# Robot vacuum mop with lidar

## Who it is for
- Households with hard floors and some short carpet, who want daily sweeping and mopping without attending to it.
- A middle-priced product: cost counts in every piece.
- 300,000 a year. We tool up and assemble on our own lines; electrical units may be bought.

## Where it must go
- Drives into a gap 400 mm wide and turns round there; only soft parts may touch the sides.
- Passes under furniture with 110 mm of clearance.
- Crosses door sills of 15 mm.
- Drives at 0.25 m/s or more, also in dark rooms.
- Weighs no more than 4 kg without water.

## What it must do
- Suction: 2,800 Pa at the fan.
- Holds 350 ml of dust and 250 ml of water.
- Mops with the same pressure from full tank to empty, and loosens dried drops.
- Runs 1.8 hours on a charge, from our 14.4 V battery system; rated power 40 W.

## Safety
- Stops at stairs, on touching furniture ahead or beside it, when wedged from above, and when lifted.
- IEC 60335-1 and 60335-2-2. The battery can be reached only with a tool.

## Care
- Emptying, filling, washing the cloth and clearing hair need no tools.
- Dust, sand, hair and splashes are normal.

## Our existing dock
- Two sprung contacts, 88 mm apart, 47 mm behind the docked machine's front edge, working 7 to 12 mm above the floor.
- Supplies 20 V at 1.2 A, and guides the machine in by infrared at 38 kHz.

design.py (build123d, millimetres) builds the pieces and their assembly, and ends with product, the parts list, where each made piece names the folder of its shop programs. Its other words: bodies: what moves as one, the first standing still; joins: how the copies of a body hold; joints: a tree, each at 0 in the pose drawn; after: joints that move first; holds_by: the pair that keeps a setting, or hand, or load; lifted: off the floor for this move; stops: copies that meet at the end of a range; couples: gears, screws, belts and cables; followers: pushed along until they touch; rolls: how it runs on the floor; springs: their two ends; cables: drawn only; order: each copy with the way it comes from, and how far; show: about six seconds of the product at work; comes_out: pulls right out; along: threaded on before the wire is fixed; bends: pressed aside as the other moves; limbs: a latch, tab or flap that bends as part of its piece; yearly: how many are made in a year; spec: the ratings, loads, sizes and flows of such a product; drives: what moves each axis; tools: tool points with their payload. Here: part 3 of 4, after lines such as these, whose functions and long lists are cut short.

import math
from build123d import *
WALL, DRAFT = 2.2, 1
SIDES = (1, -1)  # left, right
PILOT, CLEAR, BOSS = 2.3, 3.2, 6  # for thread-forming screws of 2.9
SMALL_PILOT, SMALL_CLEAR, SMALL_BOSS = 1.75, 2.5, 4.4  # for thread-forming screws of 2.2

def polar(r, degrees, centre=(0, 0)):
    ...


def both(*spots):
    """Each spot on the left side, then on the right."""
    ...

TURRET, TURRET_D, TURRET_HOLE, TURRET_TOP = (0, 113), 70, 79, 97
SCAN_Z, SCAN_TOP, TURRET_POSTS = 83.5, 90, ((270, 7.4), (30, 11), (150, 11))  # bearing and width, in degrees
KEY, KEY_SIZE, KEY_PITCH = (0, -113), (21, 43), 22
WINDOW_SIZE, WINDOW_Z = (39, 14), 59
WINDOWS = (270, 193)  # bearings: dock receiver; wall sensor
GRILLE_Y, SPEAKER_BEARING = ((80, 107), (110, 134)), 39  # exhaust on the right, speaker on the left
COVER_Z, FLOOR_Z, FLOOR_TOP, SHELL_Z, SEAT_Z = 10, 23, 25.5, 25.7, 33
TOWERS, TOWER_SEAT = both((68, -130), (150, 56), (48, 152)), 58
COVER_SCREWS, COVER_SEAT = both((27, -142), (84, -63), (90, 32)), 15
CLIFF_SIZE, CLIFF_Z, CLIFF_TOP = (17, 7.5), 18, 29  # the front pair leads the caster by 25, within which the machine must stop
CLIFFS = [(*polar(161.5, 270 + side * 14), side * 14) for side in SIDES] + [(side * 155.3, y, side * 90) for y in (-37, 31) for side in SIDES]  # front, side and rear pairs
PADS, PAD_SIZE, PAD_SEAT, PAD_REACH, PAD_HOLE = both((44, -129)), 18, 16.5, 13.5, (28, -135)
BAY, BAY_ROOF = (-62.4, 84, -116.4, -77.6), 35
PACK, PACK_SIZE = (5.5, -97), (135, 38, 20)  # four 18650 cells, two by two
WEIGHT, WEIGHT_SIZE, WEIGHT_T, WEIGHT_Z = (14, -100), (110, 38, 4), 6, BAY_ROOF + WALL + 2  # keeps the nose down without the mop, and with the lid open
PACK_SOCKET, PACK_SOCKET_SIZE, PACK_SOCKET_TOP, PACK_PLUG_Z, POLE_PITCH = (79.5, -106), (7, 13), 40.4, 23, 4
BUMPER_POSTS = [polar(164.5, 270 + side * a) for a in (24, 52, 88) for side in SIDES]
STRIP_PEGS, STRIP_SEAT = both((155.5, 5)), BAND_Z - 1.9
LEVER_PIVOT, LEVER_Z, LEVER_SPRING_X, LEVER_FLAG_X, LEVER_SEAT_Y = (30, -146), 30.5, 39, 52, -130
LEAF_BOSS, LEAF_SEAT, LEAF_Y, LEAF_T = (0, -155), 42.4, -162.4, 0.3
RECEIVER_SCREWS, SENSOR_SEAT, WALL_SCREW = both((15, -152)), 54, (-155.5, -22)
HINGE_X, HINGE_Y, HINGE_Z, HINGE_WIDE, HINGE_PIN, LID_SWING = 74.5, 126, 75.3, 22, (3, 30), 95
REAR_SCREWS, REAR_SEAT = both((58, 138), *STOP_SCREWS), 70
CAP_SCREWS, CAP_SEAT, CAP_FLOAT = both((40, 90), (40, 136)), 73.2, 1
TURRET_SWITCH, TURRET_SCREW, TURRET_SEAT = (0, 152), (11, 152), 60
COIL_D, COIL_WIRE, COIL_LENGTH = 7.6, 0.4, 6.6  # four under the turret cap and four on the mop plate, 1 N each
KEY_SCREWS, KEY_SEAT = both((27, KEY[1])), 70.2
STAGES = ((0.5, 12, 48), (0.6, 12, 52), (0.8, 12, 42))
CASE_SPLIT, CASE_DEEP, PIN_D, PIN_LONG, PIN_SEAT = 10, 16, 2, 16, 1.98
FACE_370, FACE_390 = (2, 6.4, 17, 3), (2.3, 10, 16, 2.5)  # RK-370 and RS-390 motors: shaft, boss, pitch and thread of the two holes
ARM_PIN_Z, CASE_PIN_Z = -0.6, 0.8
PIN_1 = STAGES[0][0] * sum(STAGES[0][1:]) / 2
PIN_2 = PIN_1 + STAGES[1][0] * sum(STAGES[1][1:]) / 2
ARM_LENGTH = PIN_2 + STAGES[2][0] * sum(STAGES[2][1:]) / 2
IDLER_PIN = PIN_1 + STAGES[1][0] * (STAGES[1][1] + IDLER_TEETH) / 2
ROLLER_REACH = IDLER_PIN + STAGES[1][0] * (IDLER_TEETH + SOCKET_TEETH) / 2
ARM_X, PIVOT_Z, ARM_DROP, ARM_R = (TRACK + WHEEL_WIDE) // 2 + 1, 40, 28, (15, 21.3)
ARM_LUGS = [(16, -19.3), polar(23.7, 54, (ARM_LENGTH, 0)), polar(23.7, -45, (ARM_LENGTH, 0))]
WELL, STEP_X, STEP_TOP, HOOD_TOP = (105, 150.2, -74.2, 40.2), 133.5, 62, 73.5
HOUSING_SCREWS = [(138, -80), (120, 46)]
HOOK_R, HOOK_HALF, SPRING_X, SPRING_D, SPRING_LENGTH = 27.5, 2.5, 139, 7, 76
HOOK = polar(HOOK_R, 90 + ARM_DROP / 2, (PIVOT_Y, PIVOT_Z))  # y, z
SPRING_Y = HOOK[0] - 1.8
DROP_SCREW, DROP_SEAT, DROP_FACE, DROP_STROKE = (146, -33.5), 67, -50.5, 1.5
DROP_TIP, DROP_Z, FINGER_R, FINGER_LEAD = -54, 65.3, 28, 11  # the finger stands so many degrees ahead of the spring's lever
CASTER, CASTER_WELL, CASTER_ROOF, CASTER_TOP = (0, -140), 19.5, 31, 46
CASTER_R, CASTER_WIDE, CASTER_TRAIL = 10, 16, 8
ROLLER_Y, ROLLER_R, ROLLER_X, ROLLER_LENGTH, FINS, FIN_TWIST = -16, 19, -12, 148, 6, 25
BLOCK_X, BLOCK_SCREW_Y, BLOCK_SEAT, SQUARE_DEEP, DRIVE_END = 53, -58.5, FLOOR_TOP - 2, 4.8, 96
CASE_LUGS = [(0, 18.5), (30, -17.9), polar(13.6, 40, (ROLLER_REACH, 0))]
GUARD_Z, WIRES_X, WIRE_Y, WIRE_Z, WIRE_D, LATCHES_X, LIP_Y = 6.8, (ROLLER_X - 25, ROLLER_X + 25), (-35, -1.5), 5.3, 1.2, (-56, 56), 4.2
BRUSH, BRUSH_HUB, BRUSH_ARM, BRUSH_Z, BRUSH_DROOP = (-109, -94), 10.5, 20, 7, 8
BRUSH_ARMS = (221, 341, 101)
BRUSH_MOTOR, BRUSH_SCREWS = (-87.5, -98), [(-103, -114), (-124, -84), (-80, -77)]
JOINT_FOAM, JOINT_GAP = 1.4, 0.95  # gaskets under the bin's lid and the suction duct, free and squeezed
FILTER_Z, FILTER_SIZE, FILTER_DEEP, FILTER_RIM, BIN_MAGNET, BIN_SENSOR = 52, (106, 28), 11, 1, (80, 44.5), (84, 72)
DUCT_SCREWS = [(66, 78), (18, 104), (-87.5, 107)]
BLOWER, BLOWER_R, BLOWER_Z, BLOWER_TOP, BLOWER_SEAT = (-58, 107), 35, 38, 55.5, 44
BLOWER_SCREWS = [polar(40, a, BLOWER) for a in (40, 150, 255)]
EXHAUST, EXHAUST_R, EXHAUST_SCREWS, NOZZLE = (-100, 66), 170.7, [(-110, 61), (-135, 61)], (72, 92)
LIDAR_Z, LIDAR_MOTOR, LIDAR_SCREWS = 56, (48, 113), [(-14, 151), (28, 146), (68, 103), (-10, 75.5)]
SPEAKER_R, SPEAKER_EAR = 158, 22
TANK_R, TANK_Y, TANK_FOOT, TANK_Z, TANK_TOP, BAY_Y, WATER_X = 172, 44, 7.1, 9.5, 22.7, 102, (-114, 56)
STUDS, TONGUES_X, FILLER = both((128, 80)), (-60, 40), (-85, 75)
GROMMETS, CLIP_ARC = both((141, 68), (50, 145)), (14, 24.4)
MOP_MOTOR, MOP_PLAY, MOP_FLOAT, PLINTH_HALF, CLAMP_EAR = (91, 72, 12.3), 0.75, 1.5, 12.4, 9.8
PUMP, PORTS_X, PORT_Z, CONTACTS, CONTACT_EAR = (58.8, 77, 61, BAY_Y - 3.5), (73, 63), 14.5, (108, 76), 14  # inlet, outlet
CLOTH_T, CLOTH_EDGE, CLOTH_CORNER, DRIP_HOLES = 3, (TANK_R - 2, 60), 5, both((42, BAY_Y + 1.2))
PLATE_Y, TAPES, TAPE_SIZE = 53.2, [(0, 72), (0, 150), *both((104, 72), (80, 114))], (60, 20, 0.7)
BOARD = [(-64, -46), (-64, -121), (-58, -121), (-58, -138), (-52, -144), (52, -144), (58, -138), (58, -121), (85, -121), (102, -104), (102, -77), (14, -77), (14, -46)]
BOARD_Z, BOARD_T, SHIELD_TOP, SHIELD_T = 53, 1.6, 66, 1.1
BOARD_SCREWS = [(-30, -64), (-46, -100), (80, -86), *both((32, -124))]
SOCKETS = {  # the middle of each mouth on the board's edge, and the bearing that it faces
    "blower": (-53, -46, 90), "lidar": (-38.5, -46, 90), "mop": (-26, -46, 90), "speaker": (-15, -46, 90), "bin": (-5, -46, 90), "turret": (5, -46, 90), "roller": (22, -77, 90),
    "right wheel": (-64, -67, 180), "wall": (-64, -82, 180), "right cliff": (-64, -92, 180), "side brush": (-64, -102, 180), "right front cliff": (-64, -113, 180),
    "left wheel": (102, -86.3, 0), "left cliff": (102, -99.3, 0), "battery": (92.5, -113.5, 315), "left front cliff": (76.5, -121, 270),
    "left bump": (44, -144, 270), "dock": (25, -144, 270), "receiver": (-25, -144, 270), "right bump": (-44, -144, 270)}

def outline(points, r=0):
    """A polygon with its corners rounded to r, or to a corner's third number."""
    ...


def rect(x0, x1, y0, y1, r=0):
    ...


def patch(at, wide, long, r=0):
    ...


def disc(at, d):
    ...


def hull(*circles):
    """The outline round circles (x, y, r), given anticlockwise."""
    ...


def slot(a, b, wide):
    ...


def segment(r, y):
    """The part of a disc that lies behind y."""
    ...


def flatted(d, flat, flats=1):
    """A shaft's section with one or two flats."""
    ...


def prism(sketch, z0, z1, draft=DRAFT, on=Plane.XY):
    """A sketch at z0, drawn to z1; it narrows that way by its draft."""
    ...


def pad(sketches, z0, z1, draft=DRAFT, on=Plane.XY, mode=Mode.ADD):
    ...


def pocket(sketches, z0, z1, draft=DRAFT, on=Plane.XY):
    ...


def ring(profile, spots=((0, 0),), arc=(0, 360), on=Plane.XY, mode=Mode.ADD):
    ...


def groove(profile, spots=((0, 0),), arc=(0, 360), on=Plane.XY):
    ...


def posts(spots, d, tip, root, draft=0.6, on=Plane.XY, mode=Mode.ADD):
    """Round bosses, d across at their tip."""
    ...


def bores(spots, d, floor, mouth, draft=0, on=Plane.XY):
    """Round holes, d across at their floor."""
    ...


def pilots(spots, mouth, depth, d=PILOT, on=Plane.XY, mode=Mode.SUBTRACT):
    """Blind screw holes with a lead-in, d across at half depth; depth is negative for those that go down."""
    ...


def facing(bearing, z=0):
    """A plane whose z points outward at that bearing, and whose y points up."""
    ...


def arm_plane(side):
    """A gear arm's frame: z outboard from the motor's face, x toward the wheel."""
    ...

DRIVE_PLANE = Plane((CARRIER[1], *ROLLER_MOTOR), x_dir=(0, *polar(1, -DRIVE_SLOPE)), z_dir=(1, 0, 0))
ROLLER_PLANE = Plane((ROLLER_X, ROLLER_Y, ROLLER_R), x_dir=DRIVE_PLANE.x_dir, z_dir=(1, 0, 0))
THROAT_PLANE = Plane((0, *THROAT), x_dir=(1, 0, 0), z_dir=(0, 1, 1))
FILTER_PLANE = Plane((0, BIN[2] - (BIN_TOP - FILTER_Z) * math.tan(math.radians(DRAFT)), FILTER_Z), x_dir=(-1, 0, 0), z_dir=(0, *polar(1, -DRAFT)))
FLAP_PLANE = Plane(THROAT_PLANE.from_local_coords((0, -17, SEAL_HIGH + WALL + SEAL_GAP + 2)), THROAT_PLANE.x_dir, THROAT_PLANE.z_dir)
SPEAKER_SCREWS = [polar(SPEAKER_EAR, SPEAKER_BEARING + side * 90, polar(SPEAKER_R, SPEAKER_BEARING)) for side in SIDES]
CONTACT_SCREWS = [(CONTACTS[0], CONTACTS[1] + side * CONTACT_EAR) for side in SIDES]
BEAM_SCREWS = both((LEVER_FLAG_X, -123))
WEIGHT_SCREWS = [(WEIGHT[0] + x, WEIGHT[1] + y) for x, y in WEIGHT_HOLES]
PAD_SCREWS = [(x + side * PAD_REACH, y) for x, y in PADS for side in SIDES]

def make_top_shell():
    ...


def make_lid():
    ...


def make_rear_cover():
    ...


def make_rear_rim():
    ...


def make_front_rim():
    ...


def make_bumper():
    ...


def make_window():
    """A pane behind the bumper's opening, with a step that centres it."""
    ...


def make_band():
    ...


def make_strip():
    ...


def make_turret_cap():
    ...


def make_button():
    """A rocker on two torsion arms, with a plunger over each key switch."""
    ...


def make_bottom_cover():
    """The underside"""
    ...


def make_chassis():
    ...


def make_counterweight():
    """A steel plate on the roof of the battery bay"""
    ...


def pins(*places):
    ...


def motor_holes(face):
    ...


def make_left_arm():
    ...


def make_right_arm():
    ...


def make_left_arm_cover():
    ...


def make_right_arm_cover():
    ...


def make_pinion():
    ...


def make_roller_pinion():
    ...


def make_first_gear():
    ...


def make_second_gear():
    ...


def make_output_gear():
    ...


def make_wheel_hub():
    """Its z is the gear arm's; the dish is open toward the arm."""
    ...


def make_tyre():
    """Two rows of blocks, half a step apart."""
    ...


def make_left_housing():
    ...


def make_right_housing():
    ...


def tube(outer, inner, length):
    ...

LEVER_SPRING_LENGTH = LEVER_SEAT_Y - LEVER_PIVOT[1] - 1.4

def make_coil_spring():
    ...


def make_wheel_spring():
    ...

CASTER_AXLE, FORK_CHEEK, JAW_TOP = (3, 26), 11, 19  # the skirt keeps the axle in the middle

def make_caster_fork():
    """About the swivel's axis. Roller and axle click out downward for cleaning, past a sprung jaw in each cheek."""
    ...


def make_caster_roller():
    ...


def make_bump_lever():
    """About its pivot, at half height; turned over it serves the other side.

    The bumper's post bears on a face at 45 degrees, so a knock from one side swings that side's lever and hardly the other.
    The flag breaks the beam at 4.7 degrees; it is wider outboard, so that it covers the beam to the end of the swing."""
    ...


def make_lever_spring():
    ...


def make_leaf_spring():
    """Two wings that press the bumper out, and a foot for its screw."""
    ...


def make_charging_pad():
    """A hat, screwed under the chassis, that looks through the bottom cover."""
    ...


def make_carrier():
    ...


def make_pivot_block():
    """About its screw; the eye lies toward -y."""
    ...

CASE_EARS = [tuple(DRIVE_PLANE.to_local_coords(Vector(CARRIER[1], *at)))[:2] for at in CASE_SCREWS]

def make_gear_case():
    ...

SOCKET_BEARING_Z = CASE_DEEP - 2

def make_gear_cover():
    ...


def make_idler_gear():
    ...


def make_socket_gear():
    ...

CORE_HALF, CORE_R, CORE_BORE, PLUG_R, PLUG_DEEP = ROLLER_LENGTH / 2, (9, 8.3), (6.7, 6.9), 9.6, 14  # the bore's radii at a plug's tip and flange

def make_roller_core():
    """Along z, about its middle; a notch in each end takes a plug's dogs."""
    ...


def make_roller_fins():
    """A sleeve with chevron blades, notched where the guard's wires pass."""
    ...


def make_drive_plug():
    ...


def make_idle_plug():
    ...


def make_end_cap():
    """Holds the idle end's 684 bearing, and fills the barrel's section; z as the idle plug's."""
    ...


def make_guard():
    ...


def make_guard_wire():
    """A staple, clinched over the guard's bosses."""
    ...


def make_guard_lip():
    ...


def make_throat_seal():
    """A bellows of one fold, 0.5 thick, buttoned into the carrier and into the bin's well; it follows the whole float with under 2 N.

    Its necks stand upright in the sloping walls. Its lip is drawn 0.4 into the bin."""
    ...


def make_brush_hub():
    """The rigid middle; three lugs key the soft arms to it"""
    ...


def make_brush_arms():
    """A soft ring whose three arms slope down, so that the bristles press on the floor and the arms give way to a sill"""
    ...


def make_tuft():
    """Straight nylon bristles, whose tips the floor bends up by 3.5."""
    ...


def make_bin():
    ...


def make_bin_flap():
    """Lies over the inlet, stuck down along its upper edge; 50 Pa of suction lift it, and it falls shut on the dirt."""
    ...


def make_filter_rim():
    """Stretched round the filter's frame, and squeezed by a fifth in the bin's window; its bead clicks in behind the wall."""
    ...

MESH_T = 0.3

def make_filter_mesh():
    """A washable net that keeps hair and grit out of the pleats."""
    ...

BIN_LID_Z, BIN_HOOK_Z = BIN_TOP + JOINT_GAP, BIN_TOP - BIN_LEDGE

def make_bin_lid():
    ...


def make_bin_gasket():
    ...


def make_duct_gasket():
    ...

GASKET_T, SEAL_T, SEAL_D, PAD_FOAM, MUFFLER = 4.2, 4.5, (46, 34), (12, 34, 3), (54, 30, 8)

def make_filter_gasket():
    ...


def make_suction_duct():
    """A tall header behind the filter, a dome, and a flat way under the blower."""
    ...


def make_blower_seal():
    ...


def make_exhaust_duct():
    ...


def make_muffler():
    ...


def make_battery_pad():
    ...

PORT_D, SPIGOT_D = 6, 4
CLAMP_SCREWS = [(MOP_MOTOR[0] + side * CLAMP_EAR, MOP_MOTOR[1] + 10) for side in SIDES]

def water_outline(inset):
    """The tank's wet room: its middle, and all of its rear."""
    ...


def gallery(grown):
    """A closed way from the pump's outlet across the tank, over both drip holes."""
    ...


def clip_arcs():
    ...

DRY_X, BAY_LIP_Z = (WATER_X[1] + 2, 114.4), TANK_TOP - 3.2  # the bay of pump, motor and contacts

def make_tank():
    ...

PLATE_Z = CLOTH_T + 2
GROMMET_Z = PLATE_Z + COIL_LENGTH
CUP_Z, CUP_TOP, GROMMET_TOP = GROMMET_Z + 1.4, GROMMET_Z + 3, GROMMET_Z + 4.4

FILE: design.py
POST_TOP, SKID_LOW = GROMMET_TOP + MOP_FLOAT, 3.2


def make_tank_floor():
    mx, my, _ = MOP_MOTOR
    skid = outline([(TANK_Y - 3.5, TANK_Z), (TANK_Y - 3.5, TANK_Z - 0.4), (TANK_Y + 6, SKID_LOW), (TANK_Y + 7, SKID_LOW), (PLATE_Y - 0.8, TANK_FOOT), (PLATE_Y - 0.8, TANK_Z)])
    with BuildPart() as floor:
        pad(segment(TANK_R, TANK_Y), TANK_Z, TANK_FOOT, 0)
        pad(water_outline(0.15), TANK_Z, TANK_Z + 1, 0)  # a tongue that locates the weld
        pocket([water_outline(1.35), gallery(1.8)], TANK_Z, TANK_Z + 1, 0)
        for arc in clip_arcs():
            groove([(TANK_R - 5, TANK_FOOT), (TANK_R + 1, TANK_FOOT), (TANK_R + 1, TANK_Z), (TANK_R - 5, TANK_Z)], arc=arc)
        # skids that lift the mop over a sill, and the front wall of the electrics' bay
        add([prism(skid, x - 2, x + 2, 0, Plane.YZ) & prism(patch((x, TANK_Y), 1.8, 40), TANK_Z, 0) for x in range(-150, 151, 30)])
        pad(rect(DRY_X[0] + 0.1, DRY_X[1] - 0.1, TANK_Y + 0.2, TANK_Y + 2), TANK_Z, BAY_LIP_Z)
        pad(rect(PUMP[0] + 1, PUMP[1] - 1, PUMP[2] - 2, PUMP[2] - 0.3), TANK_Z, TANK_Z + 3)  # keeps the pump in its seals
        pocket(rect(mx - PLINTH_HALF - MOP_PLAY, mx + PLINTH_HALF + MOP_PLAY, my - 11, my + 23.5, 2), TANK_Z, TANK_FOOT, 0)  # the motor stands through it
        # cups for the plate's springs and grommets, and two drip nozzles
        posts(GROMMETS, 13.9, CUP_TOP, TANK_Z, 1)
        bores(GROMMETS, 11.1, CUP_Z, TANK_FOOT, 1)
        bores(GROMMETS, 8.6, CUP_Z, CUP_TOP)
        posts(DRIP_HOLES, 3, PLATE_Z, TANK_FOOT, 5)
        bores(DRIP_HOLES, 1, PLATE_Z, TANK_Z)
    return floor.part


def make_filler_plug():
    """With a tab to pull it by, and the tank's vent."""
    seat = TANK_TOP - 1.6
    with BuildPart() as plug:
        pad(hull((0, 0, 11), (13, 0, 5)), seat, TANK_TOP - 0.1, 0)
        ring([(5.6, seat), (5.7, seat - 4), (6.8, seat - 4), (7.7, seat - 2.6), (7.25, seat - 2), (7.25, seat)])
        bores([(0, 0)], 1.4, seat, TANK_TOP)
    return plug.part


def make_pump_seal():
    """A sleeve on each of the pump's spigots, squeezed by a fifth in the tank's port; z runs into the tank."""
    bore, skin = SPIGOT_D / 2, PORT_D / 2 + 0.25
    with BuildPart() as sleeve:
        ring([(bore, -1.5), (4, -1.5), (4, 0), (skin, 0), (skin, 2.8), (skin - 0.6, 3.6), (bore, 3.6)])
    return sleeve.part


def make_mop_plate():
    mx, my, mz = MOP_MOTOR
    long, wide, thick = TAPE_SIZE
    toe, heel = CLOTH_T - 1.8, CLOTH_EDGE[1] - 0.4
    with BuildPart() as plate:
        # a ski nose shields the cloth's edge
        pad(segment(TANK_R - 4, PLATE_Y), PLATE_Z, toe)
        pocket([outline([(PLATE_Y - 1, PLATE_Z + 0.3), (PLATE_Y - 1, toe), (heel - 1.2, toe)]), outline([(heel - 0.1, toe), (190, toe), (190, CLOTH_T), (heel, CLOTH_T)])], -190, 190, 0, Plane.YZ)
        # recesses for the hook tape; their backs end the plate's rise
        pad([patch(at, long + 3, wide + 3, 2) for at in TAPES], PLATE_Z, TANK_FOOT - MOP_FLOAT, 0)
        pocket([patch(at, long + 0.6, wide + 0.6, 0.8) for at in TAPES], CLOTH_T, CLOTH_T + 2 * thick, 0)
        bores(DRIP_HOLES, 7, CLOTH_T, PLATE_Z)
        # the motor's cradle, and the posts that slide in the grommets
        pad([patch((mx, my + y), 2 * PLINTH_HALF, 1.6) for y in (5.6, 14.4)], PLATE_Z, mz - 2.5, 0.6)
        pocket(patch((mx, my + 10), 13, 20), mz - 5, mz, 0)
        pad([patch((mx + side * 6.95, my + 10), 1.6, 12) for side in SIDES], PLATE_Z, mz - 2.5, 0.6)
        pad(patch((mx, my + 21), 5, 1.6), PLATE_Z, mz - 2.5, 0.6)
        posts(CLAMP_SCREWS, SMALL_BOSS + 0.4, mz - 0.2, PLATE_Z)
        pilots(CLAMP_SCREWS, mz - 0.2, -6, SMALL_PILOT + 0.1)
        posts(GROMMETS, 5.6, POST_TOP, PLATE_Z, 0.5)
        pilots(GROMMETS, POST_TOP, -8.5, PILOT + 0.15)
        bores(GROMMETS, 2.6, POST_TOP - 10, CLOTH_T, 1)
    return plate.part


def make_motor_clamp():
    """A saddle over the mop motor, about the can's middle; its screws draw it down across a slit."""
    with BuildPart() as clamp:
        pad(slot((-CLAMP_EAR, 0), (CLAMP_EAR, 0), 5), 0, 1.8, 0)
        pad(patch((0, 0), 15.2, 12, 0.5), 0, 6.8)
        pocket(flatted(12, 5, 2), -7, 7, 0, Plane.XZ)
        bores(both((CLAMP_EAR, 0)), SMALL_CLEAR, 0, 2)
    return clamp.part


def make_cloth():
    with BuildPart() as cloth:
        with BuildSketch():
            add(segment(*CLOTH_EDGE))
            fillet(vertices(), CLOTH_CORNER)
        extrude(amount=CLOTH_T)
    return cloth.part


# ---------------------------------------------------------------- main board

BATTERY_PEG = polar(-4.6, SOCKETS["battery"][2], SOCKETS["battery"])  # of the battery's socket


def make_main_board():
    with BuildPart() as board:
        with BuildSketch():
            add(outline(BOARD, 1.5))
            add([disc(at, CLEAR) for at in BOARD_SCREWS] + [disc(BATTERY_PEG, 3)], mode=Mode.SUBTRACT)
        extrude(amount=BOARD_T)
    return board.part


def battery_notch():
    x, y, bearing = SOCKETS["battery"]
    return prism(Pos(x, y) * Rot(0, 0, bearing) * patch((0, 0), 8, 15), SHIELD_TOP - 4.5, SHIELD_TOP - 2.2, 5)


def make_shield():
    """A tray over the board; its skirt ends above the plugs."""
    hem, foot = SHIELD_TOP - 4.5, BOARD_Z + BOARD_T
    with BuildSketch() as inner:
        add(outline(BOARD, 2.5))
        offset(amount=-SHIELD_T)
    with BuildPart() as shield:
        pad(outline(BOARD, 2.5), hem, SHIELD_TOP, 3)
        pocket(inner.sketch, hem, SHIELD_TOP - SHIELD_T, 3)
        posts(BOARD_SCREWS, 8.4, foot, SHIELD_TOP - 0.5, 3)
        bores(BOARD_SCREWS, 6.3, foot + SHIELD_T, SHIELD_TOP, 3)
        bores(BOARD_SCREWS, CLEAR, foot, foot + 2)
        bores([KEY], 44, hem, SHIELD_TOP)
        add(battery_notch(), mode=Mode.SUBTRACT)
    return shield.part


# ---------------------------------------------------------------- bought parts

def pan_screw(d, length, head, high, tip, flange=0):
    """Origin under the head; cross recess."""
    top = high + (0.8 if flange else 0)
    brim = [(flange / 2, 0), (flange / 2, 0.8), (head / 2, 0.8)] if flange else [(head / 2, 0)]
    with BuildPart() as screw:
        ring([(0, -length), (tip[0] / 2, -length), (d / 2, tip[1] - length), (d / 2, 0), *brim, (head / 2, top, 0.45 * high), (0, top)])
        pocket([patch((0, 0), d, d / 4), patch((0, 0), d / 4, d)], top, top - high / 2, 8)
    return screw.part


def dowel(d, length):
    with BuildPart() as pin:
        Cylinder(d / 2, length, align=(Align.CENTER, Align.CENTER, Align.MIN))
        chamfer(pin.edges().filter_by(GeomType.CIRCLE), d / 10)
    return pin.part


def motor(face, d, length, armature, tabs=0):
    """A brushed motor's can, its face at z = 0, with two tapped holes."""
    shaft, boss, _, thread = face
    bore = shaft / 2 + 0.03
    with BuildPart() as can:
        ring([(bore, 1.7), (boss / 2, 1.7), (boss / 2, 0), (d / 2, 0, 0.8), (d / 2, -length, 0.8), (bore, -length), (bore, 3 - length), (armature / 2 + 0.4, 3 - length), (armature / 2 + 0.4, -4.5), (bore, -4.5)])
        bores(motor_holes(face), thread, -4, 0)
        if tabs:
            pad([patch((0, side * TAB_R), 3, 0.5) for side in SIDES], -length, -length - tabs, 0)
    return can.part


def rotor(face, length, armature, tail):
    """Armature and shaft, with a flat for the pinion."""
    r = face[0] / 2
    with BuildPart() as shaft:
        ring([(0, 9), (r, 9), (r, -4.7), (armature / 2, -4.7), (armature / 2, 3.2 - length), (r, 3.2 - length), (r, -length - tail), (0, -length - tail)])
        pocket(rect(-2, 2, r - 0.3, 2), 3.6, 9, 0)
    return shaft.part


WHEEL_MOTOR_SIZE, ROLLER_MOTOR_SIZE = (24.4, 30.8, 16), (27.7, 47, 19)  # diameter, length, armature
TAB_R, TAB_LONG = 9, 2


def make_encoder_board():
    back = -WHEEL_MOTOR_SIZE[1]
    with BuildPart() as board:
        pad(disc((0, 0), 27), back, back - 1.6, 0)
        pad([patch((0, side * 10.3), 9, 3.6) for side in SIDES], back - 1.6, back - 5, 0)  # socket; Hall switch and capacitors
        bores([(0, 0)], 5, back - 2, back)
    return board.part


def make_brush_drive():
    """An upright motor on a flat gear case, with a snout through the chassis."""
    with BuildPart() as drive:
        pad(hull((*BRUSH, 12.5), (*BRUSH_MOTOR, 16.5)), FLOOR_TOP + 0.5, SEAT_Z + 2, 0)
        pad([slot(at, near, 7.5) for at, near in zip(BRUSH_SCREWS, (BRUSH, BRUSH, BRUSH_MOTOR))], SEAT_Z, SEAT_Z + 2, 0)
        ring([(0, SEAT_Z), (15.5, SEAT_Z), (15.5, 51, 1), (3, 51), (3, 52.5), (0, 52.5)], [BRUSH_MOTOR])
        pad([patch((BRUSH_MOTOR[0], BRUSH_MOTOR[1] + dy), 3, 2) for dy in (-11, -7)], 51, 53, 0)
        posts([BRUSH], 12, 14.3, FLOOR_TOP + 1, 0)
        groove([(0, 14), (3.55, 14), (3.55, 27.9), (6.2, 27.9), (6.2, 31.1), (0, 31.1)], [BRUSH])
        bores(BRUSH_SCREWS, CLEAR, SEAT_Z, SEAT_Z + 2)
    return drive.part


def make_brush_shaft():
    with BuildPart() as shaft:
        ring([(0, 14.1), (3.5, 14.1), (3.5, 28), (6, 28), (6, 31), (0, 31)])
        pad(patch((0, 0), 5.5, 5.5, 1), 9.2, 14.1, 0)
        ring([(0, 3.2), (1.2, 3.2), (1.85, 3.75), (1.85, 3.9), (1.5, 4.25), (1.5, 9.5), (0, 9.5)])  # the button that the hub clips on to
    return shaft.part


def make_blower():
    """Scroll with an inlet below and a nozzle toward -x; stator plate, driver board and socket on top."""
    with BuildPart() as blower:
        ring([(0, BLOWER_Z), (BLOWER_R, BLOWER_Z, 5), (BLOWER_R, BLOWER_TOP, 6), (0, BLOWER_TOP)], [BLOWER])
        pad(rect(EXHAUST[0] - 4, BLOWER[0] - 12, *NOZZLE), BLOWER_Z, BLOWER_TOP, 0)
        pad([slot(at, BLOWER, 8) for at in BLOWER_SCREWS], BLOWER_SEAT, BLOWER_SEAT + 2, 0)
        groove([(0, BLOWER_Z), (SEAL_D[1] / 2 - 1, BLOWER_Z), (SEAL_D[1] / 2 - 1, BLOWER_Z + 1.5), (BLOWER_R - 1.5, BLOWER_Z + 1.5, 3.5), (BLOWER_R - 1.5, BLOWER_TOP - 1.5, 4.5), (0, BLOWER_TOP - 1.5)], [BLOWER])
        pocket(rect(EXHAUST[0] - 5, BLOWER[0] - 14, NOZZLE[0] + 1.5, NOZZLE[1] - 1.5), BLOWER_Z + 1.5, BLOWER_TOP - 1.5, 0)
        pad(disc(BLOWER, 28), BLOWER_TOP, BLOWER_TOP + 1.6, 0)
        pad(outline([polar(17, a, BLOWER) for a in (0, 50, 155, 200, 240, 290)], 2), BLOWER_TOP + 1.6, BLOWER_TOP + 2.8, 0)
        posts([BLOWER], 8, BLOWER_TOP + 6, BLOWER_TOP - 4, 0)
        pad(patch((BLOWER[0] - 12, BLOWER[1] - 4), 6, 11), BLOWER_TOP + 2.8, BLOWER_TOP + 8, 0)
        groove([(0, BLOWER_TOP - 4), (1.53, BLOWER_TOP - 4), (1.53, BLOWER_TOP + 3), (2.6, BLOWER_TOP + 3), (2.6, BLOWER_TOP + 4.2), (0, BLOWER_TOP + 4.2)], [BLOWER])
        bores(BLOWER_SCREWS, CLEAR, BLOWER_SEAT, BLOWER_SEAT + 2)
    return blower.part


def make_impeller():
    back = BLOWER_TOP - 5.5
    with BuildPart() as impeller:
        ring([(0, back - 4), (9, back - 4), (12, back), (28, back), (28, back + 1.2), (4.5, back + 1.2), (4.5, back + 1.4), (1.5, back + 1.4), (1.5, BLOWER_TOP + 3.1), (2.4, BLOWER_TOP + 3.1), (2.4, BLOWER_TOP + 4.1), (0, BLOWER_TOP + 4.1)])
        pad([slot(polar(16, a), polar(27, a - 35), 1) for a in range(0, 360, 40)], BLOWER_Z + 3, back, 0)
    return impeller.part


LIDAR_DECK = LIDAR_Z + 8.5


def make_lidar_base():
    """Bearing and belt in a flat case, the motor hanging at its side."""
    with BuildPart() as base:
        pad(hull((*TURRET, 34), (*LIDAR_MOTOR, 15)), LIDAR_Z, LIDAR_DECK, 0)
        pad([slot(at, TURRET if at[0] < 40 else LIDAR_MOTOR, 8) for at in LIDAR_SCREWS], LIDAR_Z, LIDAR_Z + 2, 0)
        posts([LIDAR_MOTOR], 24.4, LIDAR_Z - 18, LIDAR_Z, 0)
        posts([LIDAR_MOTOR], 12, LIDAR_DECK + 1.5, LIDAR_DECK, 0)
        ring([(0, LIDAR_DECK), (14, LIDAR_DECK), (14, LIDAR_DECK + 0.5), (12.5, LIDAR_DECK + 0.5), (12.5, LIDAR_DECK + 7.5), (14, LIDAR_DECK + 7.5), (14, LIDAR_DECK + 9), (0, LIDAR_DECK + 9)], [TURRET])
        pad(patch((TURRET[0] - 14, TURRET[1] - 8), 10, 6), LIDAR_Z, LIDAR_Z - 5, 0)
        bores(LIDAR_SCREWS, CLEAR, LIDAR_Z, LIDAR_Z + 2)
    return base.part


def make_lidar_head():
    foot = LIDAR_DECK + 0.55
    with BuildPart() as head:
        ring([(12.55, foot), (31, foot), (31, TURRET_TOP - 4.5, 2), (0, TURRET_TOP - 4.5), (0, foot + 8.6), (14.2, foot + 8.6), (14.2, foot + 6.9), (12.55, foot + 6.9)])
        bores([(-11, (SCAN_Z + SCAN_TOP) / 2), (11, (SCAN_Z + SCAN_TOP) / 2)], 7, 24, 32, on=facing(100))  # laser and lens
    return head.part

def make_mop_motor():
    """A sealed N30 can, and a closed housing round the weight; the can's face is at z = 0."""
    with BuildPart() as can:
        pad(flatted(12, 5, 2), 0, -20, 0)
        posts([(0, 0)], 13.2, 10.5, 0, 0)
        groove([(0, 9.9), (0.78, 9.9), (0.78, 8.3), (5.8, 8.3), (5.8, 0.8), (0.78, 0.8), (0.78, -2), (3.7, -2), (3.7, -17), (0, -17)])
    return can.part


def make_mop_rotor():
    """Its brass weight, 2.8 g at 2.3 from the axis, gives 7 N at full speed; a ball bearing on either side of it takes half."""
    with BuildPart() as shaft:
        ring([(0, 9.7), (0.75, 9.7), (0.75, 8), (1.7, 8), (1.7, 1), (0.75, 1), (0.75, -2.1), (3.4, -2.1), (3.4, -16.9), (0, -16.9)])
        pad(segment(5.5, 0), 1, 8, 0)
    return shaft.part


def make_pump():
    """Inlet and outlet reach side by side through the tank's wall."""
    ports, turn = [(x, PORT_Z) for x in PORTS_X], PUMP[2] + 10
    with BuildPart() as pump:
        pad(rect(*PUMP, 2), TANK_Z, BAY_LIP_Z - 0.2, 0)
        posts(ports, SPIGOT_D, -BAY_Y - 4, -BAY_Y + 5, 0, Plane.XZ)
        bores(ports, 2, 2 - turn, -BAY_Y - 4, on=Plane.XZ)
        pocket(rect(PORTS_X[1] - 1.5, PORTS_X[0] + 1.5, turn - 3, turn), PORT_Z - 1.5, PORT_Z + 1.5, 0)
    return pump.part


def make_tape():
    """One half of a patch of hook-and-loop tape, pressed shut."""
    long, wide, thick = TAPE_SIZE
    with BuildPart() as tape:
        pad(patch((0, 0), long, wide, 1), 0, thick, 0)
    return tape.part


def make_grommet():
    with BuildPart() as grommet:
        ring([(3, GROMMET_Z), (5.3, GROMMET_Z), (5.3, CUP_Z), (4.3, CUP_Z), (4.3, CUP_TOP), (5.3, CUP_TOP), (5.3, GROMMET_TOP), (3, GROMMET_TOP)])
    return grommet.part


def four_poles():
    return [(0, y) for y in (-6, -2, 2, 6)]


def make_spring_contacts():
    with BuildPart() as block:
        pad(patch((0, 0), 7, 18), FLOOR_Z + 1, SEAT_Z + 2, 0)
        pad(slot((0, -CONTACT_EAR), (0, CONTACT_EAR), 7), SEAT_Z, SEAT_Z + 2, 0)
        ring([(0, TANK_TOP), (0.9, TANK_TOP, 0.7), (0.9, FLOOR_Z + 1), (0, FLOOR_Z + 1)], four_poles())
        bores([(0, side * CONTACT_EAR) for side in SIDES], CLEAR, SEAT_Z, SEAT_Z + 2)
    return block.part


def make_contact_pads():
    with BuildPart() as block:
        pad(patch((0, 0), 6.8, 17.8), TANK_TOP - 2, TANK_TOP, 0)
        pad(patch((0, 0), 9, 20), TANK_TOP - 2, TANK_TOP - 3.5, 0)
        posts(four_poles(), 1.2, TANK_TOP - 5.5, TANK_TOP - 3.5, 0)
    return block.part


def make_battery():
    long, wide, high = PACK_SIZE
    with BuildPart() as pack:
        with BuildSketch(Plane.YZ):
            RectangleRounded(wide, high, 9)
        extrude(amount=long / 2, both=True)
    return pack.part


def make_pack_socket():
    """Clicks into the bay's roof by two wings."""
    (wide, long), foot, top = PACK_SOCKET_SIZE, PACK_PLUG_Z + 6, BAY_ROOF + WALL
    with BuildPart() as socket:
        pad(patch((0, 0), wide, long), foot, PACK_SOCKET_TOP, 0)
        pad(patch((0, 0), wide, long + 3), BAY_ROOF, BAY_ROOF - 1, 0)
        for side in SIDES:
            pad(outline([(side * long / 2, top), (side * (long / 2 + 0.7), top), (side * long / 2, top + 2.5)]), -2, 2, 0, Plane.YZ)
            pocket(patch((0, side * (long / 2 - 1.2)), wide, 0.8), PACK_SOCKET_TOP, BAY_ROOF - 1, 0)
        pocket(patch((0, 0), wide - 2, long - 4), foot, foot + 5, 0)
    return socket.part


def make_pack_plug():
    wide, long = PACK_SOCKET_SIZE
    with BuildPart() as plug:
        pad(patch((0, 0), wide - 1, long - 1), PACK_PLUG_Z, PACK_PLUG_Z + 6, 0)
        pad(patch((0, 0), wide - 1.98, long - 3.98), PACK_PLUG_Z + 6, PACK_PLUG_Z + 10.5, 0)
    return plug.part


def make_filter():
    """A frame round a pleated sheet; its flange lies on the bin's wall."""
    wide, high = FILTER_SIZE
    folds = [(-wide / 2 + 1 + k * (wide - 2) / 40, -10 + 9 * (k % 2)) for k in range(41)]
    with BuildPart() as cartridge:
        pad(patch((0, 0), wide, high, 2), 0, -FILTER_DEEP, 0)
        pad(patch((0, 0), wide + 9, high + 9, 4), 0, 1.5, 0)
        pad([patch(at, 6.5, 14, 1) for at in both((wide / 2 + 7.4, 0))], 1, 2.5, 0)  # tabs to pull it out by
        pocket(patch((0, 0), wide - 3, high - 3), -FILTER_DEEP, 1.5, 0)
        pad(outline(folds + [(x, z + 1.4) for x, z in folds[::-1]]), 1 - high / 2, high / 2 - 1, 0, Plane.XZ)
    return cartridge.part


def make_speaker():
    with BuildPart() as speaker:
        pad(rect(-17, 17, 32, 58, 4), SPEAKER_R - 6, SPEAKER_R + 6, 0, facing(90))
        pad(slot((-SPEAKER_EAR, SPEAKER_R), (SPEAKER_EAR, SPEAKER_R), 8), SEAT_Z, SEAT_Z + 2, 0)
        groove([(0, SPEAKER_R + 4), (4, SPEAKER_R + 3), (10, SPEAKER_R + 5), (11, SPEAKER_R + 6), (0, SPEAKER_R + 6)], [(0, 46)], on=facing(90))
        bores(both((SPEAKER_EAR, SPEAKER_R)), CLEAR, SEAT_Z, SEAT_Z + 2)
    return speaker.part


def make_cliff_sensor():
    """Clicks into the floor from above, by two wings."""
    long, wide = CLIFF_SIZE
    with BuildPart() as sensor:
        pad(patch((0, 0), long, wide, 1.5), CLIFF_Z, CLIFF_TOP, 0)
        pad(patch((0, 0), long - 5, wide + 1.7), FLOOR_TOP, FLOOR_TOP + 1, 0)
        for side in SIDES:
            pad(outline([(side * long / 2, FLOOR_Z), (side * (long / 2 + 0.7), FLOOR_Z), (side * long / 2, FLOOR_Z - 2.5)]), -2, 2, 0, Plane.XZ)
            pocket(patch((side * (long / 2 - 1.3), 0), 0.8, wide), CLIFF_Z, CLIFF_TOP - 1, 0)
        bores(both((3.4, 0)), 3.4, CLIFF_Z + 1.5, CLIFF_Z)
    return sensor.part


def make_bump_sensor():
    """A slotted light barrier; origin at its screw."""
    with BuildPart() as sensor:
        pad(rect(-4, 4, -12, -3.4), FLOOR_TOP + 0.5, SEAT_Z + 2, 0)
        pad(slot((0, -5), (0, 0), 6.4), SEAT_Z, SEAT_Z + 2, 0)
        pocket(rect(-5, 5, -13, -6), LEVER_Z - 1.6, LEVER_Z + 1.6, 0)
        bores([(0, 0)], CLEAR, SEAT_Z, SEAT_Z + 2)
    return sensor.part


PLUNGER_OUT = DROP_FACE - DROP_TIP
TURRET_FACE = CAP_SEAT - 0.1 - PLUNGER_OUT
SWITCH_ROOM = [(0, 0), (1.35, 0), (1.35, -2), (2, -2), (2, -3 - DROP_STROKE), (0, -3 - DROP_STROKE)]


def make_drop_switch():
    """Origin at its screw; the plunger looks forward."""
    face = DROP_FACE - DROP_SCREW[1]
    with BuildPart() as switch:
        pad(rect(-3.1, 3.1, face, -3), STEP_TOP + 0.2, DROP_SEAT + 1.5, 0)
        pad(slot((0, -4), (0, 0), 5.4), DROP_SEAT, DROP_SEAT + 1.5, 0)
        groove(SWITCH_ROOM, on=Plane((0, face, DROP_Z), z_dir=(0, -1, 0)))
        bores([(0, 0)], SMALL_CLEAR, DROP_SEAT, DROP_SEAT + 2)
    return switch.part


def make_turret_switch():
    """Origin at its screw; the plunger looks up."""
    x = TURRET_SWITCH[0] - TURRET_SCREW[0]
    with BuildPart() as switch:
        pad(rect(x - 5, -4, -3.1, 3.1), TURRET_SEAT, TURRET_FACE, 0)
        pad(slot((-5, 0), (0, 0), 6), TURRET_SEAT, TURRET_SEAT + 2, 0)
        groove(SWITCH_ROOM, on=Plane((x, 0, TURRET_FACE)))
        bores([(0, 0)], CLEAR, TURRET_SEAT, TURRET_SEAT + 2)
    return switch.part


def make_plunger():
    """At rest; origin in the switch's face."""
    with BuildPart() as plunger:
        ring([(0, PLUNGER_OUT), (1.3, PLUNGER_OUT, 0.6), (1.3, -2), (1.9, -2), (1.9, -3), (0, -3)])
    return plunger.part


def make_dock_receiver():
    y = RECEIVER_SCREWS[0][1]
    with BuildPart() as receiver:
        pad(rect(-12, 12, y - 11, y - 3, 1), SENSOR_SEAT, WINDOW_Z + 5, 0)
        pad([slot(at, (at[0] * 0.6, y - 6), 5.4) for at in RECEIVER_SCREWS], SENSOR_SEAT, SENSOR_SEAT + 1.5, 0)
        posts(both((6, WINDOW_Z)), 5, 12.5 - y, 11 - y, 20, Plane.XZ)
        bores(RECEIVER_SCREWS, SMALL_CLEAR, SENSOR_SEAT, SENSOR_SEAT + 2)
    return receiver.part


def make_wall_sensor():
    """Origin at its screw."""
    with BuildPart() as sensor:
        pad(rect(-4, 4, -24, -4, 1), SENSOR_SEAT, WINDOW_Z + 5, 0)
        pad(slot((0, -6), (0, 0), 5.4), SENSOR_SEAT, SENSOR_SEAT + 1.5, 0)
        bores([(-18.5, WINDOW_Z), (-9.5, WINDOW_Z)], 5, -2, -4, on=Plane.YZ)
        bores([(0, 0)], SMALL_CLEAR, SENSOR_SEAT, SENSOR_SEAT + 2)
    return sensor.part


def make_bin_sensor():
    """Origin at its screw."""
    with BuildPart() as sensor:
        pad(rect(-5, 5, -10, -5), SEAT_Z - 4, SEAT_Z + 6, 0)
        pad(slot((0, -6), (0, 0), 6.4), SEAT_Z, SEAT_Z + 2, 0)
        bores([(0, 0)], CLEAR, SEAT_Z, SEAT_Z + 2)
    return sensor.part


# ---------------------------------------------------------------- places

def down(spots, z):
    """Screws that go down, their heads on z."""
    return [Pos(*at, z) for at in spots]


def up(spots, z):
    return [Pos(*at, z) * Rot(180, 0, 0) for at in spots]


def on(plane, places):
    return [plane.location * place for place in places]


ARMS = [arm_plane(side).location for side in SIDES]
DRIVE = DRIVE_PLANE.location
CASES = [*ARMS, DRIVE]
MOP = Plane(MOP_MOTOR, x_dir=(1, 0, 0), z_dir=(0, -1, 0)).location
IDLE_END = Plane((ROLLER_X - CORE_HALF, ROLLER_Y, ROLLER_R), x_dir=(0, -1, 0), z_dir=(-1, 0, 0)).location
ROLLER = ROLLER_PLANE.location
BRUSH_TURN = Pos(*BRUSH) * Rot(0, 0, BRUSH_ARMS[0])
ALONG_X, ALONG_Y = Rot(0, 90, 0), Rot(-90, 0, 0)
MOTOR_HOLES, ROLLER_MOTOR_HOLES = motor_holes(FACE_370), motor_holes(FACE_390)
COILS = [(*at, CAP_SEAT - COIL_LENGTH) for at in CAP_SCREWS] + [(*at, PLATE_Z) for at in GROMMETS]
handed = lambda spots, side: [(x, side * y) for x, y in spots]

SCREWS = {
    "left hub": on(arm_plane(1), up(pins(ARM_LENGTH), -17)),
    "right hub": on(arm_plane(-1), up(pins(ARM_LENGTH), -17)),
    "gear case": on(DRIVE_PLANE, down(CASE_EARS, 2)),
    "brush drive": down(BRUSH_SCREWS, SEAT_Z + 2),
    "suction duct": down(DUCT_SCREWS, SEAT_Z + 2),
    "blower": down(BLOWER_SCREWS, BLOWER_SEAT + 2),
    "exhaust": down(EXHAUST_SCREWS, BLOWER_Z + 2),
    "lidar": down(LIDAR_SCREWS, LIDAR_Z + 2),
    "small units": down(SPEAKER_SCREWS + CONTACT_SCREWS + BEAM_SCREWS + [BIN_SENSOR], SEAT_Z + 2),
    "board": down(BOARD_SCREWS, BOARD_Z + BOARD_T + SHIELD_T),
    "turret switch": down([TURRET_SCREW], TURRET_SEAT + 2),
    "rear cover": up(REAR_SCREWS, REAR_SEAT - WALL),
    "shell": up(TOWERS, TOWER_SEAT - WALL),
    "bottom cover": up(COVER_SCREWS, COVER_SEAT - 2),
}
SMALL_SCREWS = {
    "left arm": on(arm_plane(1), down(ARM_LUGS, CASE_SPLIT + 2)),
    "right arm": on(arm_plane(-1), down(handed(ARM_LUGS, -1), CASE_SPLIT + 2)),
    "gear cover": on(DRIVE_PLANE, down(CASE_LUGS, CASE_SPLIT + 2)),
    "pivot blocks": up(both((BLOCK_X, BLOCK_SCREW_Y)), BLOCK_SEAT),
    "sensors": down(RECEIVER_SCREWS + [WALL_SCREW], SENSOR_SEAT + 1.5) + down(both(DROP_SCREW), DROP_SEAT + 1.5),
    "button": up(KEY_SCREWS, KEY_SEAT - 1.2),
    "pads": up(PAD_SCREWS, PAD_SEAT),
    "strip": up(BUMPER_POSTS, STRIP_SEAT),
    "mop motor": down(CLAMP_SCREWS, MOP_MOTOR[2] + 1.8),
}
FLANGE_SCREWS = {
    "housings": down(both(*HOUSING_SCREWS), PIVOT_Z + 2),
    "caster": down([CASTER], CASTER_TOP + 0.3),
    "levers": down(both(LEVER_PIVOT), LEVER_Z + 3.8),
    "leaf": down([LEAF_BOSS], LEAF_SEAT + LEAF_T),
    "studs": up(STUDS, TANK_TOP - 2.3),
    "mop": down(GROMMETS, POST_TOP),
    "cap": down(CAP_SCREWS, CAP_SEAT + 2),
    "weight": down(WEIGHT_SCREWS, WEIGHT_Z + WEIGHT_T),
}
MOTOR_SCREWS = {
    "left motor": on(arm_plane(1), down(MOTOR_HOLES, 2)),
    "right motor": on(arm_plane(-1), down(MOTOR_HOLES, 2)),
}
ROLLER_MOTOR_SCREWS = {"roller motor": on(DRIVE_PLANE, down(ROLLER_MOTOR_HOLES, 2))}
PINS = {
    "left pins": on(arm_plane(1), down(pins(PIN_1, PIN_2), ARM_PIN_Z)),
    "right pins": on(arm_plane(-1), down(pins(PIN_1, PIN_2), ARM_PIN_Z)),
    "roller pins": on(DRIVE_PLANE, down(pins(PIN_1, IDLER_PIN), CASE_PIN_Z)),
}


def every(groups):
    return [place for places in groups.values() for place in places]


def named(*wanted):
    """The names of the screws or pins of those groups."""
    kinds = {"Screw": SCREWS, "Small screw": SMALL_SCREWS, "Flange screw": FLANGE_SCREWS, "Motor screw": MOTOR_SCREWS, "Roller motor screw": ROLLER_MOTOR_SCREWS, "Pin": PINS}
    return [f"{kind}-{k}" for kind, groups in kinds.items() for k, group in enumerate((g for g, places in groups.items() for _ in places), 1) if group in wanted]


def copies(name, count):
    return [f"{name}-{k + 1}" for k in range(count)]


if __name__ == "__main__":
    screw, small_screw = pan_screw(2.9, 9.5, 5.5, 2.4, (0.6, 2.3)), pan_screw(2.2, 6.5, 4.2, 1.8, (0.4, 1.8))
    flange_screw, motor_screw = pan_screw(2.9, 7, 5.5, 2, (1.6, 1), 8.5), pan_screw(3, 5, 5.6, 2.4, (2.3, 0.4))
    pin, window, pinion, first_gear, second_gear, output_gear = dowel(PIN_D, PIN_LONG), make_window(), make_pinion(), make_first_gear(), make_second_gear(), make_output_gear()
    hub, tyre, wheel_spring, encoder_board, magnet_disc = make_wheel_hub(), make_tyre(), make_wheel_spring(), make_encoder_board(), tube(15, FACE_370[0] + 0.05, 2.5)
    wheel_motor, wheel_rotor, outer_ring, inner_ring = motor(FACE_370, *WHEEL_MOTOR_SIZE), rotor(FACE_370, *WHEEL_MOTOR_SIZE[1:], 6), tube(16, 10.7, 5), tube(10.6, 8, 5)
    lever, lever_spring, bump_sensor, drop_switch, cliff_sensor = make_bump_lever(), make_lever_spring(), make_bump_sensor(), make_drop_switch(), make_cliff_sensor()
    pivot_block, guard_wire, tuft, grommet, charging_pad, battery_pad = make_pivot_block(), make_guard_wire(), make_tuft(), make_grommet(), make_charging_pad(), make_battery_pad()
    left_arm, left_cover, left_housing, hinge_pin, plunger = make_left_arm(), make_left_arm_cover(), make_left_housing(), dowel(*HINGE_PIN), make_plunger()
    coil_spring, pump_seal, tape, roller_motor_screw = make_coil_spring(), make_pump_seal(), make_tape(), pan_screw(2.5, 5, 5, 2.1, (1.9, 0.35))
    small_outer_ring, small_inner_ring, roller_bearings = tube(9, 5.7, 4), tube(5.6, 4, 4), [IDLE_END * Pos(0, 0, 3), DRIVE * Pos(ROLLER_REACH, 0, SOCKET_BEARING_Z)]
    assembly = Compound(children=[
        Location() * make_chassis(),  # Chassis-1
        Location() * make_top_shell(),  # Top shell-1
        Location() * make_lid(),  # Lid-1
        Location() * make_rear_cover(),  # Rear cover-1
        Location() * make_rear_rim(),  # Rear rim-1
        Location() * make_turret_cap(),  # Turret cap-1
        *[Pos(*at) * coil_spring for at in COILS],  # Coil spring
        Pos(*TURRET_SCREW) * make_turret_switch(),  # Turret switch-1
        Pos(*TURRET_SWITCH, TURRET_FACE) * make_plunger(),  # Turret switch plunger-1
        Location() * make_button(),  # Button-1
        Location() * make_bumper(),  # Bumper-1
        Location() * make_front_rim(),  # Front rim-1
        *[Rot(0, 0, bearing - WINDOWS[0]) * window for bearing in WINDOWS],  # Window
        Location() * make_band(),  # Bumper band-1
        Location() * make_strip(),  # Retaining strip-1
        Location() * make_leaf_spring(),  # Leaf spring-1
        *[Pos(side * LEVER_PIVOT[0], LEVER_PIVOT[1], LEVER_Z) * Rot(0, 90 - 90 * side, 0) * lever for side in SIDES],  # Bump lever
        *[Pos(side * LEVER_SPRING_X, LEVER_SEAT_Y - LEVER_SPRING_LENGTH, LEVER_Z) * ALONG_Y * lever_spring for side in SIDES],  # Lever spring
        *[Pos(*at) * bump_sensor for at in BEAM_SCREWS],  # Bump sensor
        Location() * make_bottom_cover(),  # Bottom cover-1
        *[Pos(*at) * charging_pad for at in PADS],  # Charging pad
        *[Pos(x, y) * Rot(0, 0, turn) * cliff_sensor for x, y, turn in CLIFFS],  # Cliff sensor
        Pos(*PACK, COVER_Z + 3 + PACK_SIZE[2] / 2) * make_battery(),  # Battery-1
        Pos(*PACK_SOCKET) * make_pack_socket(),  # Battery socket-1
        Pos(*PACK_SOCKET) * make_pack_plug(),  # Battery plug-1
        *[Pos(PACK[0] + side * 40, PACK[1], BAY_ROOF - PAD_FOAM[2]) * battery_pad for side in SIDES],  # Battery pad
        Pos(*WEIGHT, WEIGHT_Z) * make_counterweight(),  # Counterweight-1
        Location() * left_housing,  # Left wheel housing-1
        Location() * make_right_housing(),  # Right wheel housing-1
        ARMS[0] * left_arm,  # Left gear arm-1
        ARMS[1] * make_right_arm(),  # Right gear arm-1
        ARMS[0] * left_cover,  # Left arm cover-1
        ARMS[1] * make_right_arm_cover(),  # Right arm cover-1
        *[arm * wheel_motor for arm in ARMS],  # Wheel motor
        *[arm * wheel_rotor for arm in ARMS],  # Wheel motor rotor
        *[arm * encoder_board for arm in ARMS],  # Wheel encoder
        *[arm * Pos(0, 0, -WHEEL_MOTOR_SIZE[1] - 6) * magnet_disc for arm in ARMS],  # Encoder magnet
        *[arm * pinion for arm in ARMS],  # Pinion
        DRIVE * make_roller_pinion(),  # Roller pinion-1
        *[case * Pos(PIN_1, 0) * first_gear for case in CASES],  # First gear
        *[arm * Pos(PIN_2, 0) * second_gear for arm in ARMS],  # Second gear
        *[arm * Pos(ARM_LENGTH, 0) * output_gear for arm in ARMS],  # Output gear
        *[arm * Pos(ARM_LENGTH, 0, -3) * outer_ring for arm in ARMS],  # Wheel bearing outer ring
        *[arm * Pos(ARM_LENGTH, 0, -3) * inner_ring for arm in ARMS],  # Wheel bearing inner ring
        *[arm * Pos(ARM_LENGTH, 0) * hub for arm in ARMS],  # Wheel hub
        *[arm * Pos(ARM_LENGTH, 0) * tyre for arm in ARMS],  # Tyre
        *[Pos(side * SPRING_X, SPRING_Y, HOOK[1]) * ALONG_Y * wheel_spring for side in SIDES],  # Suspension spring
        *[Pos(*at) * drop_switch for at in both(DROP_SCREW)],  # Drop switch
        *[Pos(x, DROP_FACE, DROP_Z) * Rot(90, 0, 0) * plunger for x, _ in both(DROP_SCREW)],  # Drop switch plunger
        Pos(*CASTER) * make_caster_fork(),  # Caster fork-1
        Pos(CASTER[0], CASTER[1] + CASTER_TRAIL, CASTER_R) * ALONG_X * make_caster_roller(),  # Caster roller-1
        Pos(CASTER[0] - CASTER_AXLE[1] / 2, CASTER[1] + CASTER_TRAIL, CASTER_R) * ALONG_X * dowel(*CASTER_AXLE),  # Caster axle-1
        Location() * make_carrier(),  # Roller carrier-1
        *[Pos(side * BLOCK_X, BLOCK_SCREW_Y) * pivot_block for side in SIDES],  # Pivot block
        DRIVE * make_gear_case(),  # Gear case-1
        DRIVE * make_gear_cover(),  # Gear cover-1
        DRIVE * motor(FACE_390, *ROLLER_MOTOR_SIZE, TAB_LONG),  # Roller motor-1
        DRIVE * rotor(FACE_390, *ROLLER_MOTOR_SIZE[1:], 0.5),  # Roller motor rotor-1
        DRIVE * Pos(IDLER_PIN, 0) * make_idler_gear(),  # Idler gear-1
        DRIVE * Pos(ROLLER_REACH, 0) * make_socket_gear(),  # Socket gear-1
        ROLLER * make_roller_core(),  # Roller core-1
        ROLLER * make_roller_fins(),  # Roller blades-1
        ROLLER * Pos(0, 0, CORE_HALF) * make_drive_plug(),  # Drive plug-1
        ROLLER * Pos(0, 0, -CORE_HALF) * Rot(180, 0, 0) * make_idle_plug(),  # Idle plug-1
        *[place * small_outer_ring for place in roller_bearings],  # Roller bearing outer ring
        *[place * small_inner_ring for place in roller_bearings],  # Roller bearing inner ring
        IDLE_END * make_end_cap(),  # End cap-1
        Location() * make_guard(),  # Roller guard-1
        *[Pos(x, 0) * guard_wire for x in WIRES_X],  # Guard wire
        Pos(ROLLER_X, LIP_Y) * make_guard_lip(),  # Guard lip-1
        THROAT_PLANE.location * make_throat_seal(),  # Throat seal-1
        Location() * make_brush_drive(),  # Side brush gearmotor-1
        BRUSH_TURN * make_brush_shaft(),  # Side brush shaft-1
        BRUSH_TURN * make_brush_hub(),  # Side brush hub-1
        BRUSH_TURN * make_brush_arms(),  # Side brush arms-1
        *[Pos(*BRUSH) * Rot(0, 0, bearing) * tuft for bearing in BRUSH_ARMS],  # Bristle tuft
        Location() * make_bin(),  # Dust bin-1
        FLAP_PLANE.location * make_bin_flap(),  # Bin flap-1
        Location() * make_bin_lid(),  # Bin lid-1
        Pos(0, 0, BIN_LID_Z - JOINT_FOAM) * make_bin_gasket(),  # Bin gasket-1
        Pos(*BIN_MAGNET, 26 + WALL + 2) * dowel(10, 5),  # Bin magnet-1
        Pos(*BIN_SENSOR) * make_bin_sensor(),  # Bin sensor-1
        FILTER_PLANE.location * make_filter(),  # Filter-1
        FILTER_PLANE.location * make_filter_rim(),  # Filter rim-1
        FILTER_PLANE.location * Pos(0, 0, -FILTER_DEEP - MESH_T) * make_filter_mesh(),  # Filter mesh-1
        FILTER_PLANE.location * Pos(0, 0, 1.5) * make_filter_gasket(),  # Filter gasket-1
        Location() * make_suction_duct(),  # Suction duct-1
        Pos(0, 0, SEAT_Z - JOINT_FOAM) * make_duct_gasket(),  # Duct gasket-1
        Pos(*BLOWER, SEAT_Z + 2) * make_blower_seal(),  # Blower seal-1
        Location() * make_blower(),  # Blower-1
        Pos(*BLOWER) * make_impeller(),  # Blower impeller-1
        Location() * make_exhaust_duct(),  # Exhaust duct-1
        facing(180 - SPEAKER_BEARING, FLOOR_TOP + MUFFLER[1] / 2).location * Pos(0, 0, 155) * make_muffler(),  # Muffler-1
        Location() * make_lidar_base(),  # Lidar base-1
        Pos(*TURRET) * make_lidar_head(),  # Lidar head-1
        Rot(0, 0, SPEAKER_BEARING - 90) * make_speaker(),  # Speaker-1
        Location() * make_dock_receiver(),  # Dock receiver-1
        Pos(*WALL_SCREW) * make_wall_sensor(),  # Wall sensor-1
        Pos(0, 0, BOARD_Z) * make_main_board(),  # Main board-1
        Location() * make_shield(),  # Board shield-1
        Pos(*CONTACTS) * make_spring_contacts(),  # Spring contacts-1
        Location() * make_tank(),  # Water tank-1
        Location() * make_tank_floor(),  # Tank floor-1
        Pos(*FILLER) * make_filler_plug(),  # Filler plug-1
        Pos(*CONTACTS) * make_contact_pads(),  # Contact pads-1
        Location() * make_pump(),  # Water pump-1
        *[Pos(x, BAY_Y - 2, PORT_Z) * ALONG_Y * pump_seal for x in PORTS_X],  # Pump seal
        MOP * make_mop_motor(),  # Mop motor-1
        MOP * make_mop_rotor(),  # Mop motor rotor-1
        Pos(MOP_MOTOR[0], CLAMP_SCREWS[0][1], MOP_MOTOR[2]) * make_motor_clamp(),  # Motor clamp-1
        *[Pos(*at) * grommet for at in GROMMETS],  # Grommet
        Location() * make_mop_plate(),  # Mop plate-1
        *[Pos(*at, CLOTH_T + TAPE_SIZE[2]) * tape for at in TAPES],  # Hook tape
        *[Pos(*at, CLOTH_T) * tape for at in TAPES],  # Loop tape
        Location() * make_cloth(),  # Mop cloth-1
        *[place * screw for place in every(SCREWS)],  # Screw
        *[place * small_screw for place in every(SMALL_SCREWS)],  # Small screw
        *[place * flange_screw for place in every(FLANGE_SCREWS)],  # Flange screw
        *[place * motor_screw for place in every(MOTOR_SCREWS)],  # Motor screw
        *[place * roller_motor_screw for place in every(ROLLER_MOTOR_SCREWS)],  # Roller motor screw
        *[place * pin for place in every(PINS)],  # Pin
        *[Pos(side * HINGE_X - HINGE_PIN[1] / 2, HINGE_Y, HINGE_Z) * ALONG_X * hinge_pin for side in SIDES],  # Hinge pin
    ])


# ---------------------------------------------------------------- product

def made(folder, material, finish, **more):
    return {"folder": folder, "material": material, "finish": finish, **more}


def bought(name, material, finish, grams, **more):
    return {"bought": name, "material": material, "finish": finish, "grams": grams, **more}


def put(names, way=None, travel=None, **more):
    step = {"put": [names] if isinstance(names, str) else names, **more}
    return step | {"from": list(way), "travel": travel} if way else step


def hinge(name, parent, at, axis, **more):
    return {"name": name, "type": "hinge", "on": parent, "moves": name, "at": list(at), "axis": list(axis), **more}


def point(place, x, y=0, z=0):
    return [round(v, 3) for v in (place * Pos(x, y, z)).position]


def mesh(follows, drive, ratio, *between):
    return {"follows": follows, "drive": drive, "ratio": -ratio, "between": list(between)}


X, Y, Z = (1, 0, 0), (0, 1, 0), (0, 0, 1)
ABOVE, BELOW, AHEAD, BEHIND, LEFT, RIGHT = Z, (0, 0, -1), (0, -1, 0), Y, X, (-1, 0, 0)
HANDS = [(1, "left", "Left", LEFT, RIGHT), (2, "right", "Right", RIGHT, LEFT)]  # copy, names, outboard, inboard
WHITE, GREY, BLACK = "#f2f2f4 plastic", "#9a9fa6 plastic", "#1c1c1e plastic"
RATIOS = [wheel / pinion for _, pinion, wheel in STAGES]
MOTOR_THREADS, ROLLER_MOTOR_THREADS = ([{"male": False, "d": face[3], "pitch": pitch, "from": [x, y, 0], "to": [x, y, -4]} for x, y in motor_holes(face)] for face, pitch in ((FACE_370, 0.5), (FACE_390, 0.45)))
WHEEL_MOTOR = "brushed DC motor RK-370, 14.4 V 0.35 A, 3.5 mN m at 5000 rpm, rear shaft, with suppression capacitors"
MAIN_MOTOR = "brushed DC motor RS-390, 14.4 V 0.9 A, 8 mN m at 10000 rpm, with suppression capacitors"
BRUSH_GEARMOTOR = "side brush gearmotor, RF-500 motor with 40:1 spur gearbox, 14.4 V 0.2 A, 180 rpm, square shaft with a button end, with suppression capacitors"
BLOWER_UNIT = "brushless DC blower motor with impeller, scroll, driver and speed sensor, 14.4 V 30 W, 18000 rpm, 2800 Pa"
LIDAR_UNIT = "lidar scanner, 360 degrees, 8 m, 5 V 2 W, with belt motor and slotted encoder ring"
DROP_UNIT = "microswitch 30 V 0.1 A, with sprung plunger and screw ear"
TURRET_UNIT = "upright microswitch 30 V 0.1 A, with sprung plunger and screw ear"
MOP_UNIT = "encapsulated vibration motor, size N30, eccentric weight between two ball bearings, IP67 with potted leads, 5 V 0.4 A, 10000 rpm, with suppression capacitors"
TAPE_UNIT = "low-profile hook-and-loop tape 20 wide: self-adhesive hook, sew-on loop"


def wheel_steps(k, hand, name, out, inward):
    return [
        {"group": f"{hand} tyre", "steps": [put(f"Wheel hub-{k}"), put(f"Tyre-{k}", in_place="poured")]},
        {"group": f"{hand} drive", "steps": [
            put(f"{name} gear arm-1"),
            put([f"Wheel bearing outer ring-{k}", f"Wheel bearing inner ring-{k}"], out, 20),
            put(named(f"{hand} pins"), out, 25),
            put([f"Wheel motor-{k}", f"Wheel motor rotor-{k}"], inward, 45),
            put(named(f"{hand} motor"), out, 25),
            put(f"Pinion-{k}", out, 20),
            put(f"First gear-{k}", out, 20),
            put(f"Output gear-{k}", out, 40),
            put(f"Second gear-{k}", out, 20),
            put(f"{name} arm cover-1", out, 15),
            put(named(f"{hand} arm"), out, 15),
            put(f"@{hand} tyre", inward, 35),
            put(named(f"{hand} hub"), inward, 35),
            put(f"Wheel encoder-{k}", inward, 15),
            put(f"Encoder magnet-{k}", inward, 15)]},
        put(f"@{hand} drive", ABOVE, 70),
        put(f"{name} wheel housing-1", ABOVE, 40),
    ]
